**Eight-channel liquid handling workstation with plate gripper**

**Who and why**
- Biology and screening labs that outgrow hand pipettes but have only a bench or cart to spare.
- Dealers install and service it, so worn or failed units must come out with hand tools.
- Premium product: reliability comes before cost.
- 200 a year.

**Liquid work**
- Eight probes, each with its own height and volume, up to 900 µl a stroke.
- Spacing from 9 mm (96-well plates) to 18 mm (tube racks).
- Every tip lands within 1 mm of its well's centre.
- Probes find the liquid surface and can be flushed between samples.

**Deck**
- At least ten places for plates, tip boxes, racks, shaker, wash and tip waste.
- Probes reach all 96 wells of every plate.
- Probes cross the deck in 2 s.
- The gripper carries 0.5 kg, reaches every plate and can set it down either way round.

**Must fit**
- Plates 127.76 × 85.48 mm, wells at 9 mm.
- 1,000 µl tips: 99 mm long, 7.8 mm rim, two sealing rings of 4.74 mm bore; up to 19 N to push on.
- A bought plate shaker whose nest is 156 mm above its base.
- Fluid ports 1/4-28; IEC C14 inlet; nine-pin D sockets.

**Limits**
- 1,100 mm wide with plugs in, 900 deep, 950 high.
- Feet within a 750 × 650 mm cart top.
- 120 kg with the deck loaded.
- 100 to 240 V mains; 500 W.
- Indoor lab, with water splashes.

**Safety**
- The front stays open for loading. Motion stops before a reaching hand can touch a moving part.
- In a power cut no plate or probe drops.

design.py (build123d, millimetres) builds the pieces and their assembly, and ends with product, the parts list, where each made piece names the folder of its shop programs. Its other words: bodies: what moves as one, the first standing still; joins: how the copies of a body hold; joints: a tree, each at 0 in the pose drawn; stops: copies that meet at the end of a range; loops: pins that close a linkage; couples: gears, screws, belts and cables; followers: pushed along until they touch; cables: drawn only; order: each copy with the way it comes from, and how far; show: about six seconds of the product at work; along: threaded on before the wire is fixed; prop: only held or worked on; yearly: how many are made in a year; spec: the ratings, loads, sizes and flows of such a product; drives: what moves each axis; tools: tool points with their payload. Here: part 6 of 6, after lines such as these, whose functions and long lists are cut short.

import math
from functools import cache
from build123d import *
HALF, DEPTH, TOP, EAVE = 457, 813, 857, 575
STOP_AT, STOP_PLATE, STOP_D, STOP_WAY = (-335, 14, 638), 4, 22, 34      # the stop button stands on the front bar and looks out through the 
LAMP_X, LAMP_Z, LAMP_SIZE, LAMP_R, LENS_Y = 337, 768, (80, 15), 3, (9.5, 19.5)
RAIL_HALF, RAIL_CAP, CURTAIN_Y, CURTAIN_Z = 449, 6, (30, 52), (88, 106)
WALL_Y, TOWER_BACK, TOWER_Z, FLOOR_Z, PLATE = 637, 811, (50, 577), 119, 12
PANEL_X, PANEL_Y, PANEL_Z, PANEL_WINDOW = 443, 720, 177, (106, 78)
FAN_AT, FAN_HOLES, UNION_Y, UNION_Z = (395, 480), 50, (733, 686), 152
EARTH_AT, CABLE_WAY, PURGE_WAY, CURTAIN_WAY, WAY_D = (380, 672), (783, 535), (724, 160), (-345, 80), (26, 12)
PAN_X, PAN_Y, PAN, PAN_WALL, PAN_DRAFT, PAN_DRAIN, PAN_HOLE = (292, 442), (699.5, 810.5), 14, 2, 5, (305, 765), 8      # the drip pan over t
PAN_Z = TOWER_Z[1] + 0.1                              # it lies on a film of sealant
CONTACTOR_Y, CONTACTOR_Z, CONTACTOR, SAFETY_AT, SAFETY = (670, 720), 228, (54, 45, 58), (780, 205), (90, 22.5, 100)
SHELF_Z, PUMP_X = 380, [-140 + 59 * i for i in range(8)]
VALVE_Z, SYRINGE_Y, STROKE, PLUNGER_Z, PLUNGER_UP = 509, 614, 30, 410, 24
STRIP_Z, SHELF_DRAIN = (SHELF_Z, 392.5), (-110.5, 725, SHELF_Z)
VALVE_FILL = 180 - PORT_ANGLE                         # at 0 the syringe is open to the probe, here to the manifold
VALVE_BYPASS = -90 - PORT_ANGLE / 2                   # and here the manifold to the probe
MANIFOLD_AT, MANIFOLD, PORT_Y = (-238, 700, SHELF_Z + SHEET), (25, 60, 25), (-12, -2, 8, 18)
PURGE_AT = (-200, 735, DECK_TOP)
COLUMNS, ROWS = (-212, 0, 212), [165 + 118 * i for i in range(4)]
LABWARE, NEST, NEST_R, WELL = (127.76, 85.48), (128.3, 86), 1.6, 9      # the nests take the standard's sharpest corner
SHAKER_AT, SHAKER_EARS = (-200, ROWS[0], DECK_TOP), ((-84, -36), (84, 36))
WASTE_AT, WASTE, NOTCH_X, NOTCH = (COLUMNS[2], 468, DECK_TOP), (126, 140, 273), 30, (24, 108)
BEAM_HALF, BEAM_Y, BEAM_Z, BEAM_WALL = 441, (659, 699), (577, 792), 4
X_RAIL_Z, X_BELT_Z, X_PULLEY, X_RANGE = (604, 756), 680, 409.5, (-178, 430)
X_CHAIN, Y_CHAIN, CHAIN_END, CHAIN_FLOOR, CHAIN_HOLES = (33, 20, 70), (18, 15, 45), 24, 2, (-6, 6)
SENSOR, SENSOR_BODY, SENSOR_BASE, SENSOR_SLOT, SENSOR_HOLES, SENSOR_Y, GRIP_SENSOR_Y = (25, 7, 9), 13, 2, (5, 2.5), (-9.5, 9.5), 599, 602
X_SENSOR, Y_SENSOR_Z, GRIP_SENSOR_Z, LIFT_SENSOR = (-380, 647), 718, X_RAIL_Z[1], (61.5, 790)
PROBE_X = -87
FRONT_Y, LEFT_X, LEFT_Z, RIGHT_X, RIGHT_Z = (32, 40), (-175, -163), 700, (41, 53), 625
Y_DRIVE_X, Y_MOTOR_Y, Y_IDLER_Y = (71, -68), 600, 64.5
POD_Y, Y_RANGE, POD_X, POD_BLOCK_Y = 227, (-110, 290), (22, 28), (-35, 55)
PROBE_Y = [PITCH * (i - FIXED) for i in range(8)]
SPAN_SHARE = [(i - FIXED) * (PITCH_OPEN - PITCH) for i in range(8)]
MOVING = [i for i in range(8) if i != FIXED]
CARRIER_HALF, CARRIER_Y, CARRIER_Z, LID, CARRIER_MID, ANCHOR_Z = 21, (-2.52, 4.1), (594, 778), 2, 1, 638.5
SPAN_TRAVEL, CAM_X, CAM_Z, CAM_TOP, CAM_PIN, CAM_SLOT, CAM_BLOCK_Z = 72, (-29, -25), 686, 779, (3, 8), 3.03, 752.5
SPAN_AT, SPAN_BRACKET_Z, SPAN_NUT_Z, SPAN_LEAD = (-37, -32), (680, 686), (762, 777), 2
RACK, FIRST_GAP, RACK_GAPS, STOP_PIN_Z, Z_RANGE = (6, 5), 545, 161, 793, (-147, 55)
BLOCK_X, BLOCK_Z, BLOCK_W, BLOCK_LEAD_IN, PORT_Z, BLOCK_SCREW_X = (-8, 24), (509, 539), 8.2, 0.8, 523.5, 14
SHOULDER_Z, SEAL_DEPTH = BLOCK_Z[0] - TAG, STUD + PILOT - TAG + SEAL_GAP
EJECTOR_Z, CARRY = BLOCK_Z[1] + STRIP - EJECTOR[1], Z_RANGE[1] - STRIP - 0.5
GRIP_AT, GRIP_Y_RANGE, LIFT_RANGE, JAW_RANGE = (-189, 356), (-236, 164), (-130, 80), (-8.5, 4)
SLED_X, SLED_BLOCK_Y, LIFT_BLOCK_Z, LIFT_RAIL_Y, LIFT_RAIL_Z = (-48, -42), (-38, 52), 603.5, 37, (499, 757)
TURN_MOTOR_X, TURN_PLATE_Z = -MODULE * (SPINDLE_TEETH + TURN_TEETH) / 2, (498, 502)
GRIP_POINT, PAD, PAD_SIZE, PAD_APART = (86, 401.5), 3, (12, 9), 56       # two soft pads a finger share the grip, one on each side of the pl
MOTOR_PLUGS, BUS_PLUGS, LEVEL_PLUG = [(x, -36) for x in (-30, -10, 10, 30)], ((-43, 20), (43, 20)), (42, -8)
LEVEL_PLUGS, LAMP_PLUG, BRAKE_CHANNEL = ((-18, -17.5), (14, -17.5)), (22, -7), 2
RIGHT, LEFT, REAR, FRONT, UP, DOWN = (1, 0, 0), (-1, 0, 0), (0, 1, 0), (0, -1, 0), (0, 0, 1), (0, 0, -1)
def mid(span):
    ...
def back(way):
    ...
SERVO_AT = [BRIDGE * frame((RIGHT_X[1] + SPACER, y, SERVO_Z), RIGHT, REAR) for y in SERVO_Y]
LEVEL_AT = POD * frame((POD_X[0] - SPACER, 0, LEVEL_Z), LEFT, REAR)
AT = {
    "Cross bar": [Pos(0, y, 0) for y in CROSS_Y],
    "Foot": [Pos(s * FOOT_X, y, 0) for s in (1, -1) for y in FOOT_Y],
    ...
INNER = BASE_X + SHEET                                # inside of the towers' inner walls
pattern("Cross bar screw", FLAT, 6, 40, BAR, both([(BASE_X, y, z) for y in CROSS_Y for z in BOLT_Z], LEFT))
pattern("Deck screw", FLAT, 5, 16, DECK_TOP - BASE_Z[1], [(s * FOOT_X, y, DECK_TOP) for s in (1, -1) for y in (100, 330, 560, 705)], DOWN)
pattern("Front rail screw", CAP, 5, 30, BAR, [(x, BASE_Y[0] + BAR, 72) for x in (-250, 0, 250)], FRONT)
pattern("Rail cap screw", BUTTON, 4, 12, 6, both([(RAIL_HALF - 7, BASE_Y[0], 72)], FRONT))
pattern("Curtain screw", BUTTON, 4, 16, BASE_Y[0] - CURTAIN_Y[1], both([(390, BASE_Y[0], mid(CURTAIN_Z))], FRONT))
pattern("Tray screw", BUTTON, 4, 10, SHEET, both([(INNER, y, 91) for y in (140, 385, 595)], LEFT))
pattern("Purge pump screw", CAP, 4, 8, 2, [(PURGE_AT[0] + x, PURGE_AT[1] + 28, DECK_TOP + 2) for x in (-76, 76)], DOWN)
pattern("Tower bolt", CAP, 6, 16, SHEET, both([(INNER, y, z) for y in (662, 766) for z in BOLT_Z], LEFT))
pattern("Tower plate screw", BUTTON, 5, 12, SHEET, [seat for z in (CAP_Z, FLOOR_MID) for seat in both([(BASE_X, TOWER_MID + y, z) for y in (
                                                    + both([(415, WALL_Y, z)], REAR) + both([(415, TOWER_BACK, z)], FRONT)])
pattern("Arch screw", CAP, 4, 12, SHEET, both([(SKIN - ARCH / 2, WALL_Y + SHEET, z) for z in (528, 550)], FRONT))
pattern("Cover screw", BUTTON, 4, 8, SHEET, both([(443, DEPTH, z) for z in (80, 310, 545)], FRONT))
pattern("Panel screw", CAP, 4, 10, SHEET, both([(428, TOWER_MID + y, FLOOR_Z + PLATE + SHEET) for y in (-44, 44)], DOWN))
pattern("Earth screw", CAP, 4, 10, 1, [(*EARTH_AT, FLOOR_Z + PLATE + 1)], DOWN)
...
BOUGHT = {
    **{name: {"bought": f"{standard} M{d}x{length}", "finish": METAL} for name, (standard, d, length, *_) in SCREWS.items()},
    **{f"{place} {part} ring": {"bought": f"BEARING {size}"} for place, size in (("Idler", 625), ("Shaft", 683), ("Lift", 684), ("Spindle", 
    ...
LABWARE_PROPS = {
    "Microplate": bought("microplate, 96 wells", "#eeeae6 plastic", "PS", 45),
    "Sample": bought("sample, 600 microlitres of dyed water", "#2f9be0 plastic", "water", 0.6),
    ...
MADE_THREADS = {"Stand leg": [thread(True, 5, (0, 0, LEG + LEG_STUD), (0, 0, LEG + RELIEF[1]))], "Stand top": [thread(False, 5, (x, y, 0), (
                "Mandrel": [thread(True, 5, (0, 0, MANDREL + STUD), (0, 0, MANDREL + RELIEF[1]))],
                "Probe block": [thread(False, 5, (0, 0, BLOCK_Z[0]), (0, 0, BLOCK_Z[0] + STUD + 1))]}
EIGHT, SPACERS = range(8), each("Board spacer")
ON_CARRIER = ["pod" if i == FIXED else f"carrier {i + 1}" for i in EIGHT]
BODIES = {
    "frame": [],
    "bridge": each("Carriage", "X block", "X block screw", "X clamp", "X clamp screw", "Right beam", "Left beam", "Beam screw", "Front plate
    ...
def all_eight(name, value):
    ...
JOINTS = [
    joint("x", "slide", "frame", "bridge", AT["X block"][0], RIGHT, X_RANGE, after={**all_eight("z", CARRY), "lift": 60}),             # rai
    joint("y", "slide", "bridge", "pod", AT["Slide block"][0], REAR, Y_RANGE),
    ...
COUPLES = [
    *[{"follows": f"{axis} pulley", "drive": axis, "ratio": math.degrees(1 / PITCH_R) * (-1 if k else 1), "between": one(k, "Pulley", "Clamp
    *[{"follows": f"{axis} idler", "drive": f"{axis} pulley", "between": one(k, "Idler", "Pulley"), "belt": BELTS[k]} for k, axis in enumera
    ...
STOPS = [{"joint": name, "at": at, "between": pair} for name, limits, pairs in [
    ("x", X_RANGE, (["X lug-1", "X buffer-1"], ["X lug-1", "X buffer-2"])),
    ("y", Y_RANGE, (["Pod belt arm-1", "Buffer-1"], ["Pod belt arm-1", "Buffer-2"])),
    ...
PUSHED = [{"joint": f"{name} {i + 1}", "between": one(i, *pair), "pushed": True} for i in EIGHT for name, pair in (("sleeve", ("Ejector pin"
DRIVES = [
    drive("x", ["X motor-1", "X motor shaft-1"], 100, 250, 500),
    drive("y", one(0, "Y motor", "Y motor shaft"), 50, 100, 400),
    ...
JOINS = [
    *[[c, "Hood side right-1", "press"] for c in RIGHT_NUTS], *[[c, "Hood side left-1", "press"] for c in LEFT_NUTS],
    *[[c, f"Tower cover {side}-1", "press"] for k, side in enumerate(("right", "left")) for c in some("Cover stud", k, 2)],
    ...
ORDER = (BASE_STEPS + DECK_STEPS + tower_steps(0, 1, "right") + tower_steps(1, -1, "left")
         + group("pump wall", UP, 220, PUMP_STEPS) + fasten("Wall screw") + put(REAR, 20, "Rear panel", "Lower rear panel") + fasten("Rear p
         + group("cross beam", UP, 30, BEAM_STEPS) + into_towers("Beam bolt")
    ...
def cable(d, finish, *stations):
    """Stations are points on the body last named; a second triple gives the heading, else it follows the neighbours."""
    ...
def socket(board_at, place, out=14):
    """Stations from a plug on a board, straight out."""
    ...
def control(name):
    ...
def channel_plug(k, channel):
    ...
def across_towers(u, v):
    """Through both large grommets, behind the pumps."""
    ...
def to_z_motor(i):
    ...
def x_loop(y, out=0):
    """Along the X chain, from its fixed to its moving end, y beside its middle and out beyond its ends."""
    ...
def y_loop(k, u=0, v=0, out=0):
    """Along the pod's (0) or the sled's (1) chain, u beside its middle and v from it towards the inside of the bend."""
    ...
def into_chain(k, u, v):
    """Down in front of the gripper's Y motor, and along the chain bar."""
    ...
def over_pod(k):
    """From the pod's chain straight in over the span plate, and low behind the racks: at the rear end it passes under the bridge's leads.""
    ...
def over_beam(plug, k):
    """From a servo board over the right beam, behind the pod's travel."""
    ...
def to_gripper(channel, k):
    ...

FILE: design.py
# Mains, 100 to 240 V 6 A: fused inlet and switch -> power supply. It stays in the right tower, whose floor, wall, panel and cover each have an earth lug.
# 24 V 21 A, held to 17.5 A by the controller: power supply -> control board, where two fuses part it into
#   logic, 24 V 3 A: 5 V and 3.3 V regulators, light curtain, safety relay, both fans, lamp board, X home sensor, the deck socket with the shaker,
#     and by a fifth core the controllers and encoders of amplifier, pumps and servo boards, which so keep their places in a stop;
#   drives, 24 V 15 A, on cores of 1.5 mm2: a blocking diode -> both contactors in series -> precharge resistor with a PTC fuse, which K1 then bridges -> the X chain's cable
#     to the bridge, and by fuses of their own the X amplifier (10 A; X motor, 9 A peak, and its encoder), the pump bus (7.5 A; eight pump modules) and the purge pump (2 A).
#   Braking: the diode keeps it from supply and logic. From 26.5 V a chopper burns it in 3.3 ohms (213 W; X and both Y give back under 200), with a clamp diode behind.
#   A rail that isn't at 22 V after 0.2 s is shorted: the controller opens the return of the contactors' coils, and failing that the PTC trips.
# Stop: the curtain's two outputs go to the safety relay. The drives brake under power at once (X within 8 mm); 0.05 s later it drops both contactors.
#   Their mirror contacts bar a restart if one has welded. Their breaking poles, side by side, short the dead rail through 1 ohm on the control board, which brakes every motor
#   through its bridge's diodes: if the software fails, Y stops within 35 mm, of the 49 from the front probe to the curtain, and X, which runs along the curtain, within 55.
#   The controller reads the relay's state and the rail's voltage. The stop button has two breaking contacts, one between each of the curtain's outputs and the relay;
#   once it is released, the drives wait for a new start.
# Servo boards, each with a 7.5 A fuse, four H-bridges with current sense and limit, and four plugs for motor, encoder and home sensor, whose 5 V has a 0.5 A fuse:
#   1: Z1 to Z4   2: Z5 to Z8   3: Y and its sensor, span, level board   4: gripper Y and lift with their sensors, turn, grip.
#   The lift's brake has a fused output of its own; it closes on a reset or a dead rail, and when the motor's current or encoder doesn't follow.
WIRE, LINE, GREY = "black rubber", "#e8e8e4 plastic", "#8a8a8a plastic"
GX, GY = GRIP_AT
DOWN_THE_COLUMN = lambda k: [(GX + 12, GY + 32, 768 + k, LEFT), (GX + 2 * k, GY + 28, 745, DOWN), "column", (GX - 12 + k, GY + 28 + k, 625, DOWN), (GX - 12 + k, GY + 28 + k, 602, DOWN)]
CABLES = [
    cable(6, WIRE, (PANEL_X - 45, PANEL_Y, PANEL_Z, LEFT), (345, 720, 215), (340, 720, 270, UP)),
    cable(2.5, "#7aa832 plastic", (PANEL_X - 45, PANEL_Y - 8, PANEL_Z - 15, LEFT), (382, 706, 148), (EARTH_AT[0], EARTH_AT[1] + 15, FLOOR_Z + PLATE + 2, FRONT)),

    *[cable(2.5, "#7aa832 plastic", (EARTH_AT[0], EARTH_AT[1] + 15, FLOOR_Z + PLATE + 2, REAR), *via, (*(lug * Pos(0, 15, 2)).position, UP))
      for lug, via in zip(AT["Bonding lug"], ([(386, 730, 140), (400, 755, 200), (425, 768, 243), (444, 770, 239)], [(400, 712, 137), (430, 742, 140)], [(362, 706, 150)]))],
    cable(7, WIRE, *control("24 V in"), *across_towers(-4, -4), (345, 775, 520), (348, 770, 500, DOWN)),
    cable(5, WIRE, *control("X amplifier"), (-352, 696, 415), (-338, 700, 432, UP)),
    cable(6, WIRE, (-335, 720, 508, UP), (-372, 730, 560, UP), (-372, 735, 600, UP), (-372, 785, 660), (-395, 797, 680, LEFT), (-X_PULLEY, 775, X_BELT_Z, FRONT)),
    cable(3, WIRE, *control("X home sensor"), (-385, 712, 480, UP), (-385, 712, 590, UP), (-425, 706, 632), (-448, 690, 640, FRONT), (-448, 660, 640, FRONT),
          (-425, 654, 644, RIGHT), (X_SENSOR[0] - SENSOR[1] / 2, BEAM_Y[0] - 1.5, X_SENSOR[1], RIGHT)),
    cable(X_CHAIN[1], SOOT, *x_loop(0)), *[cable(Y_CHAIN[1], SOOT, *y_loop(k)) for k in (0, 1)],
    cable(9, WIRE, *control("bridge"), (-372, 712, 470, UP), (-370, 714, 590, UP), (-368, 716, 640, UP), (-330, 719, 678, RIGHT), *x_loop(-6, CHAIN_END),
          (-156, 688, 818, FRONT), (-125, 657, 820, RIGHT), (-22, 655, 822, RIGHT), (10, 622, 820, FRONT), (10, 570, 800), *[(*s[:3], LEFT) for s in socket(SERVO_AT[3], BUS_PLUGS[1], 20)[::-1]]),
    *[cable(3, WIRE, "bridge", *socket(a, BUS_PLUGS[1]), *[(*s[:3], LEFT) for s in socket(b, BUS_PLUGS[0])[::-1]]) for a, b in zip(SERVO_AT, SERVO_AT[1:])],
    cable(7, WIRE, *control("contactors"), (-392, 735, 360, DOWN), (-385, 725, 285, DOWN), (-360, CONTACTOR_Y[1], CONTACTOR_Z + CONTACTOR[2] / 2, DOWN)),
    cable(5, WIRE, *control("brake contacts"), (-384, 690, 380, DOWN), (-376, 672, 290, DOWN), (-360, CONTACTOR_Y[0], CONTACTOR_Z + CONTACTOR[2] / 2, DOWN)),
    # The making poles are linked in series, the breaking poles side by side.
    *[cable(d, WIRE, *[(-INNER - CONTACTOR[0], y, CONTACTOR_Z + z, way) for y, way in zip(CONTACTOR_Y, (LEFT, RIGHT))]) for d, z in ((3, 15), (5, 23))],
    *[cable(3, WIRE, (-INNER - SAFETY[0], SAFETY_AT[0], 235 - 8 * k, LEFT), (-418, 760, 230 - 8 * k, FRONT), (-INNER - CONTACTOR[0], y, CONTACTOR_Z - 10, RIGHT)) for k, y in enumerate(CONTACTOR_Y)],
    cable(4, WIRE, *control("safety relay"), (-372, 775, 300, DOWN), (-380, SAFETY_AT[0], SAFETY_AT[1] + SAFETY[2] / 2, DOWN)),
    *[to_z_motor(i) for i in EIGHT],
    cable(4, WIRE, *channel_plug(2, 3), (-6, 450, 678, REAR), (-14, 585, 674, REAR), (-16, Y_MOTOR_Y, 687, UP)),
    cable(3, GREY, *channel_plug(2, 3), (-16, 450, 640, REAR), (-20, 585, 620, REAR), (-42, 604, 617, LEFT), (-54, 614, 640, UP), (-50, 617, 700, UP),
          *[(PROBE_X + RIGHT_X[0] - 1.5, SENSOR_Y + y, Y_SENSOR_Z, FRONT) for y in (9, SENSOR[1] / 2)]),
    # The span motor's lead runs down inside the span plate, behind the cam's block.
    cable(3, WIRE, *over_beam([*channel_plug(2, 0), (-6, 375, 700, REAR)], 5), *into_chain(0, 5, -1.5), (-132, 254, 781, RIGHT), (-123, 254, 770, DOWN), (-126, 254, 665, DOWN),
          (PROBE_X + SPAN_AT[0], POD_Y + SPAN_AT[1] + 7, 636, FRONT)),
    cable(3, GREY, *over_beam(["bridge", *socket(SERVO_AT[2], LEVEL_PLUG)], 6), *into_chain(0, 5, 2), *over_pod(1), (-76, 300, 784, FRONT), (-76, 273, 800, UP), (-76, 250, 840, FRONT), (-75, 220, 840, FRONT),
          (*socket(LEVEL_AT, LEVEL_PLUGS[0])[0][:3], DOWN)),
    # The gripper's Y motor is fed down its front, and its sensor over the carriage's top edge: neither lead lies where pod or sled travel.
    cable(4, WIRE, *over_beam(channel_plug(3, 3), 7), (-155, 580, 775, DOWN), (-155, 580, 692, DOWN), (-155, 590, 679, REAR), (-155, Y_MOTOR_Y, 687, UP)),
    cable(3, GREY, *over_beam(channel_plug(3, 3), 8), (-134, 595, 802, REAR), (-133, 625, 801, REAR), (-148, 638, 799, LEFT), (-225, 638, 799, LEFT),
          (-245, 624, 799), (-247, 620, 768, DOWN), *[(PROBE_X + LEFT_X[1] + 1.5, GRIP_SENSOR_Y + y, GRIP_SENSOR_Z, FRONT) for y in (9, SENSOR[1] / 2)]),
    cable(3, WIRE, *to_gripper(2, 0), (-178, 400, 760), (-179, 445, 735, DOWN), (-179, 443, 590, DOWN), (-184, 440, 572, LEFT)),
    cable(3, GREY, *to_gripper(2, 1), (-181, 400, 781), (-182, 442, 800, REAR), (-200, 458, 803, LEFT), (-226, 440, 808, FRONT),
          *[(GX + SLED_X[1] + 1.5, GY + LIFT_SENSOR[0], LIFT_SENSOR[1] + z, DOWN) for z in (9, SENSOR[1] / 2)]),
    cable(3, WIRE, *to_gripper(1, 2), *DOWN_THE_COLUMN(-2), (GX - 16, GY + 15, 580), (GX + TURN_MOTOR_X + 2, GY + 8.6, 569, FRONT)),
    cable(2.2, WIRE, *to_gripper(0, 3), *DOWN_THE_COLUMN(0), (GX, GY + 10, 565), (GX, GY, 520, DOWN), "head", (GX, GY, 490, DOWN), (GX, GY - 2, 467, DOWN), (GX, GY + 5, 460, REAR),
          (GX, GY + 29, 460, REAR), (GX, GY + 36, 453, DOWN)),
    cable(3, WIRE, *control("lamp board"), (-365, 765, 450, UP), *across_towers(5, 4)[:3], (245, 788, 539, RIGHT), (275, 788, 590, UP), (330, 775, 620), (430, 712, 650), (449, 690, 664, FRONT), (449, 600, 668, FRONT),
          (449, 520, 654), (449, 328, 661, FRONT), (449, 120, 690), (448, 45, 750, FRONT), (432, 29, LAMP_Z + LAMP_PLUG[1], LEFT), (LAMP_X + LAMP_PLUG[0] + 2, 28, LAMP_Z + LAMP_PLUG[1], LEFT)),
    cable(4, WIRE, (-385, SAFETY_AT[0], SAFETY_AT[1] - SAFETY[2] / 2, DOWN), (-378, 745, 140), (-372, 730, 110, DOWN), (-350, 680, 82), (CURTAIN_WAY[0], WALL_Y, CURTAIN_WAY[1], FRONT), (-340, 560, 56, FRONT),
          (-340, 160, 56, FRONT), (CURTAIN_WAY[0], 75, mid(CURTAIN_Z), FRONT), (CURTAIN_WAY[0], CURTAIN_Y[1], mid(CURTAIN_Z), FRONT)),
    # The stop button's lead runs along the left hood side, outside the bridge's travel.
    cable(4, WIRE, (-398, SAFETY_AT[0], SAFETY_AT[1] + SAFETY[2] / 2, UP), (-410, 760, 340, UP), (-405, 716, 480, UP), (-405, 716, 590, UP), (-428, 712, 636), (-449, 690, 656, FRONT),
          (-449, 600, 668, FRONT), (-449, 328, 661, FRONT), (-449, 120, 656, FRONT), (-436, 62, 648), (-400, 46, 640, RIGHT), (STOP_AT[0] - STOP_D / 2, 46, STOP_AT[2], RIGHT)),
    cable(4, WIRE, *control("purge pump"), (-380, 715, 290, DOWN), (-380, 722, 195, DOWN), (-INNER, *PURGE_WAY, RIGHT), (-290, 726, 152), (-268, 735, 135, RIGHT)),
    *[cable(4, WIRE, *control(name), (-395, y, 230), (-PANEL_X + 10, y, 192, LEFT)) for name, y in (("computer", 730), ("deck devices", 682))],
    cable(3, WIRE, *control("left fan"), (-380, 790, 420), (-390, 797, 450, UP)),
    cable(3, WIRE, *control("right fan"), (-362, 790, 450, UP), *across_towers(5, -4), (362, 790, 522), (372, 797, 510, DOWN)),
    cable(5, WIRE, *control("pump bus"), (-360, 760, 445, UP), *across_towers(-4, 4)[:3], (-220, 770, 500), *[(x, 751.5, 490, RIGHT) for x in PUMP_X]),
    cable(4, WIRE, (SHAKER_AT[0] - 101, SHAKER_AT[1] + 3, 150, LEFT), (-318, 185, 135), (-322, 230, 112, REAR), (-325, 560, 112, REAR), (-312, 600, 135), (-300, 700, 158), (-INNER, PURGE_WAY[0] - 1.5, PURGE_WAY[1] - 1.5, LEFT),
          (-384, 705, 195, UP), (-384, 700, 270, UP), *[(*s[:3], RIGHT) for s in control("deck devices")[::-1]]),
    # Air for deck devices passes from one union to the other.
    cable(6, LINE, *[(8 - PANEL_X, y, UNION_Z, way) for y, way in zip(UNION_Y, (RIGHT, LEFT))]),
    # Water: bottle -> purge pump -> manifold -> valves -> probes -> wash station -> waste bottle. The bottles stand outside, and their hoses leave through the lower rear panel.
    cable(6, LINE, (PURGE_AT[0] + 20, DEPTH, 134, FRONT), (PURGE_AT[0] + 20, PURGE_AT[1] + 52, 134, FRONT)),
    cable(6, LINE, (*(WASH * WASH_PLACES[0] * Pos(0, 0, 10)).position, DOWN), (20, 290, 150, DOWN), (20, 325, 121, REAR), (20, 470, 120, REAR), (20, DEPTH, 114, REAR)),
    cable(4, LINE, (SHELF_DRAIN[0] - 14, SHELF_DRAIN[1], SHELF_Z - 14, LEFT), (-230, 735, 368), (-285, 790, 330, DOWN), (-290, DEPTH, 200, REAR)),      # drips from the shelf
    cable(8, LINE, (*PAN_DRAIN, PAN_Z - 13.5, DOWN), (*PAN_DRAIN, 330, DOWN), (300, DEPTH, 200, REAR)),      # and from the pan
    cable(4, LINE, (PURGE_AT[0] - 20, PURGE_AT[1] + 52, 134, REAR), (-225, 802, 180, UP), (-236, 785, 370), (MANIFOLD_AT[0], MANIFOLD_AT[1] + 40, 394.5, FRONT)),
    *[cable(1.6, LINE, (*(AT["Fitting"][i] * Pos(0, 0, 10)).position, tuple(AT["Fitting"][i].z_axis.direction)), (-195, 660 + 3 * i, 500), (-160, 655 + 3 * i, 535, RIGHT), (x - 28, 655 + 3 * i, 533, RIGHT),
            (x - 14, WALL_Y, 529, FRONT), (x - 15, 622, 533), (x - 13.2, SYRINGE_Y, VALVE_Z + 18.8, back(VALVE_PORTS[0]))) for i, x in enumerate(PUMP_X)],
    *[cable(1.6, LINE, (x + 13.2, SYRINGE_Y, VALVE_Z + 18.8, VALVE_PORTS[1]), (x + 15, 622, 533), (x + 14, WALL_Y, 529, REAR), (x + 10, 690, 545), (-60, 731, 600, UP)) for x in PUMP_X],
    cable(8, LINE, (-60, 731, 600, UP), (-60, 731, 640, UP), (-22, 731, 678, RIGHT), *x_loop(6, CHAIN_END), (-168, 688, 822, FRONT), (-156, 630, 826, FRONT), (-153, 598, 826, FRONT),
          *into_chain(0, -2.5, 0), *over_pod(0), (-53, 292, 780, FRONT), (-54, 243, 745), (-54, 240, 720, DOWN), (-54, 240, 700, DOWN)),
    *[cable(1.6, LINE, "pod", (-54, 240, 700, DOWN), (-56.5, 221 + 4 * i, 665, DOWN), (-56.5, 221 + 4 * i, 635, DOWN), (-30, 215 + 6 * i, 598),
            f"probe {i + 1}", (PROBE_X + BLOCK_X[1] + 7, POD_Y + y, PORT_Z, LEFT)) for i, y in enumerate(PROBE_Y)],
    # Level sensing: one screened lead to the tag under each mandrel's shoulder, with its screen on the level board's guard; block and sleeve insulate the mandrel.
    # It needs conductive tips. The system water is deionised, and the reading is zeroed before each descent.
    *[cable(1.2, WIRE, "pod", (*socket(LEVEL_AT, LEVEL_PLUGS[1])[0][:3], UP), (-66, 246, 834, RIGHT), (-56.5, 248, 815, DOWN), (-56.5, 250, 765, DOWN), (-56.5, 223 + 4 * i, 690, DOWN), (-56.5, 223 + 4 * i, 635, DOWN), (-22, 217 + 6 * i, 600),
            f"probe {i + 1}", (PROBE_X + BLOCK_X[1] + 14, POD_Y + y + 3, PORT_Z - 6, DOWN), (PROBE_X + 14, POD_Y + y, SHOULDER_Z - 0.6, LEFT)) for i, y in enumerate(PROBE_Y)],
]
# Each syringe draws from the manifold with its valve turned over, and delivers to its probe with the valve as drawn; in the bypass the purge pump flushes the probe.
VALVE_MID = Vector(PUMP_X[0], SYRINGE_Y, VALVE_Z)
SYRINGE_PORT, SUPPLY_PORT, PROBE_PORT = [list(VALVE_MID + Vector(way) * r) for way, r in zip((DOWN, *VALVE_PORTS), (15, 22, 22))]
FLOWS = [{"of": "water", "bar": 2, "bore": 1, "in": a, "out": b, "open": {"valve 1": opened}, "shut": {"valve 1": shut}}
         for a, b, opened, shut in ((SYRINGE_PORT, SUPPLY_PORT, VALVE_FILL, 0), (SYRINGE_PORT, PROBE_PORT, 0, VALVE_FILL), (SUPPLY_PORT, PROBE_PORT, VALVE_BYPASS, 0))]
SHOW = [
    {"move": {**all_eight("z", CARRY), "lift": 60}, "seconds": 0.4},
    {"move": {"x": WELL / 2 - PROBE_X, "y": ROWS[0] - POD_Y - WELL / 2}, "seconds": 0.5},
    {"move": all_eight("z", -64), "seconds": 0.5},
    {"move": all_eight("plunger", PLUNGER_UP), "seconds": 0.8},
    {"move": {**all_eight("z", CARRY), **all_eight("valve", VALVE_FILL)}, "seconds": 0.5},
    {"move": {"x": -PROBE_X, "y": 165, "span": SPAN_TRAVEL, "gripper y": 60, **all_eight("plunger", 0)}, "seconds": 1},
    {"move": {**{f"z {i + 1}": -20 - 10 * (i % 2) for i in EIGHT}, **all_eight("valve", 0)}, "seconds": 0.4},
    {"move": all_eight("z", CARRY), "seconds": 0.4},
    {"move": {"x": 275, "y": 50, "span": 0, "gripper y": ROWS[0] - GRIP_AT[1], "turn": 90, "grip": JAW_RANGE[1]}, "seconds": 1},
    {"move": {"lift": -124}, "seconds": 0.6},
    {"move": {"grip": -4.9}, "seconds": 0.3},
    {"move": {"grip": JAW_RANGE[1]}, "seconds": 0.3},
    {"move": {"lift": 60}, "seconds": 0.6},
    {"move": {"x": WASTE_AT[0] + NOTCH_X - PROBE_X, "y": Y_RANGE[1]}, "seconds": 0.6},
    {"move": all_eight("z", Z_RANGE[1]), "seconds": 1, "steady": True},
]
product = {
    "name": "Liquid handler, Span-8 with gripper",
    "yearly": 200,
    "pieces": {**{name: {"folder": name.lower().replace(" ", "_"), "material": material, "finish": finish, "threads": MADE_THREADS.get(name, [])}
                  for (material, finish), names in MADE.items() for name in names},
               **BOUGHT, **{name: {**piece, "prop": True} for name, piece in LABWARE_PROPS.items()}},
    "bodies": BODIES,
    "joins": JOINS,
    "joints": JOINTS,
    "stops": STOPS,
    "loops": [{"type": "slot", "between": ["cam", ON_CARRIER[i]], "at": list((pin * Pos(0, 0, -CARRIER_HALF - mid(CAM_X))).position), "axis": RIGHT,
               "along": list(Vector(0, SPAN_SHARE[i], SPAN_TRAVEL).normalized())} for i, pin in zip(MOVING, AT["Cam pin"])],
    "couples": COUPLES,
    "followers": PUSHED,
    "drives": DRIVES,
    "tools": [{"on": "Finger-1", "at": [GRIP_AT[0], GRIP_AT[1] + GRIP_POINT[0], GRIP_POINT[1]], "payload_kg": 0.5},
              *[{"on": f"Tip-{i + 1}", "at": list(AT["Tip"][i].position), "payload_kg": 0.001} for i in EIGHT]],
    "cables": CABLES,
    "order": ORDER,
    "show": SHOW,
    "spec": {"grams": 99300, "volts": 230, "watts": 500, "flows": FLOWS},
}
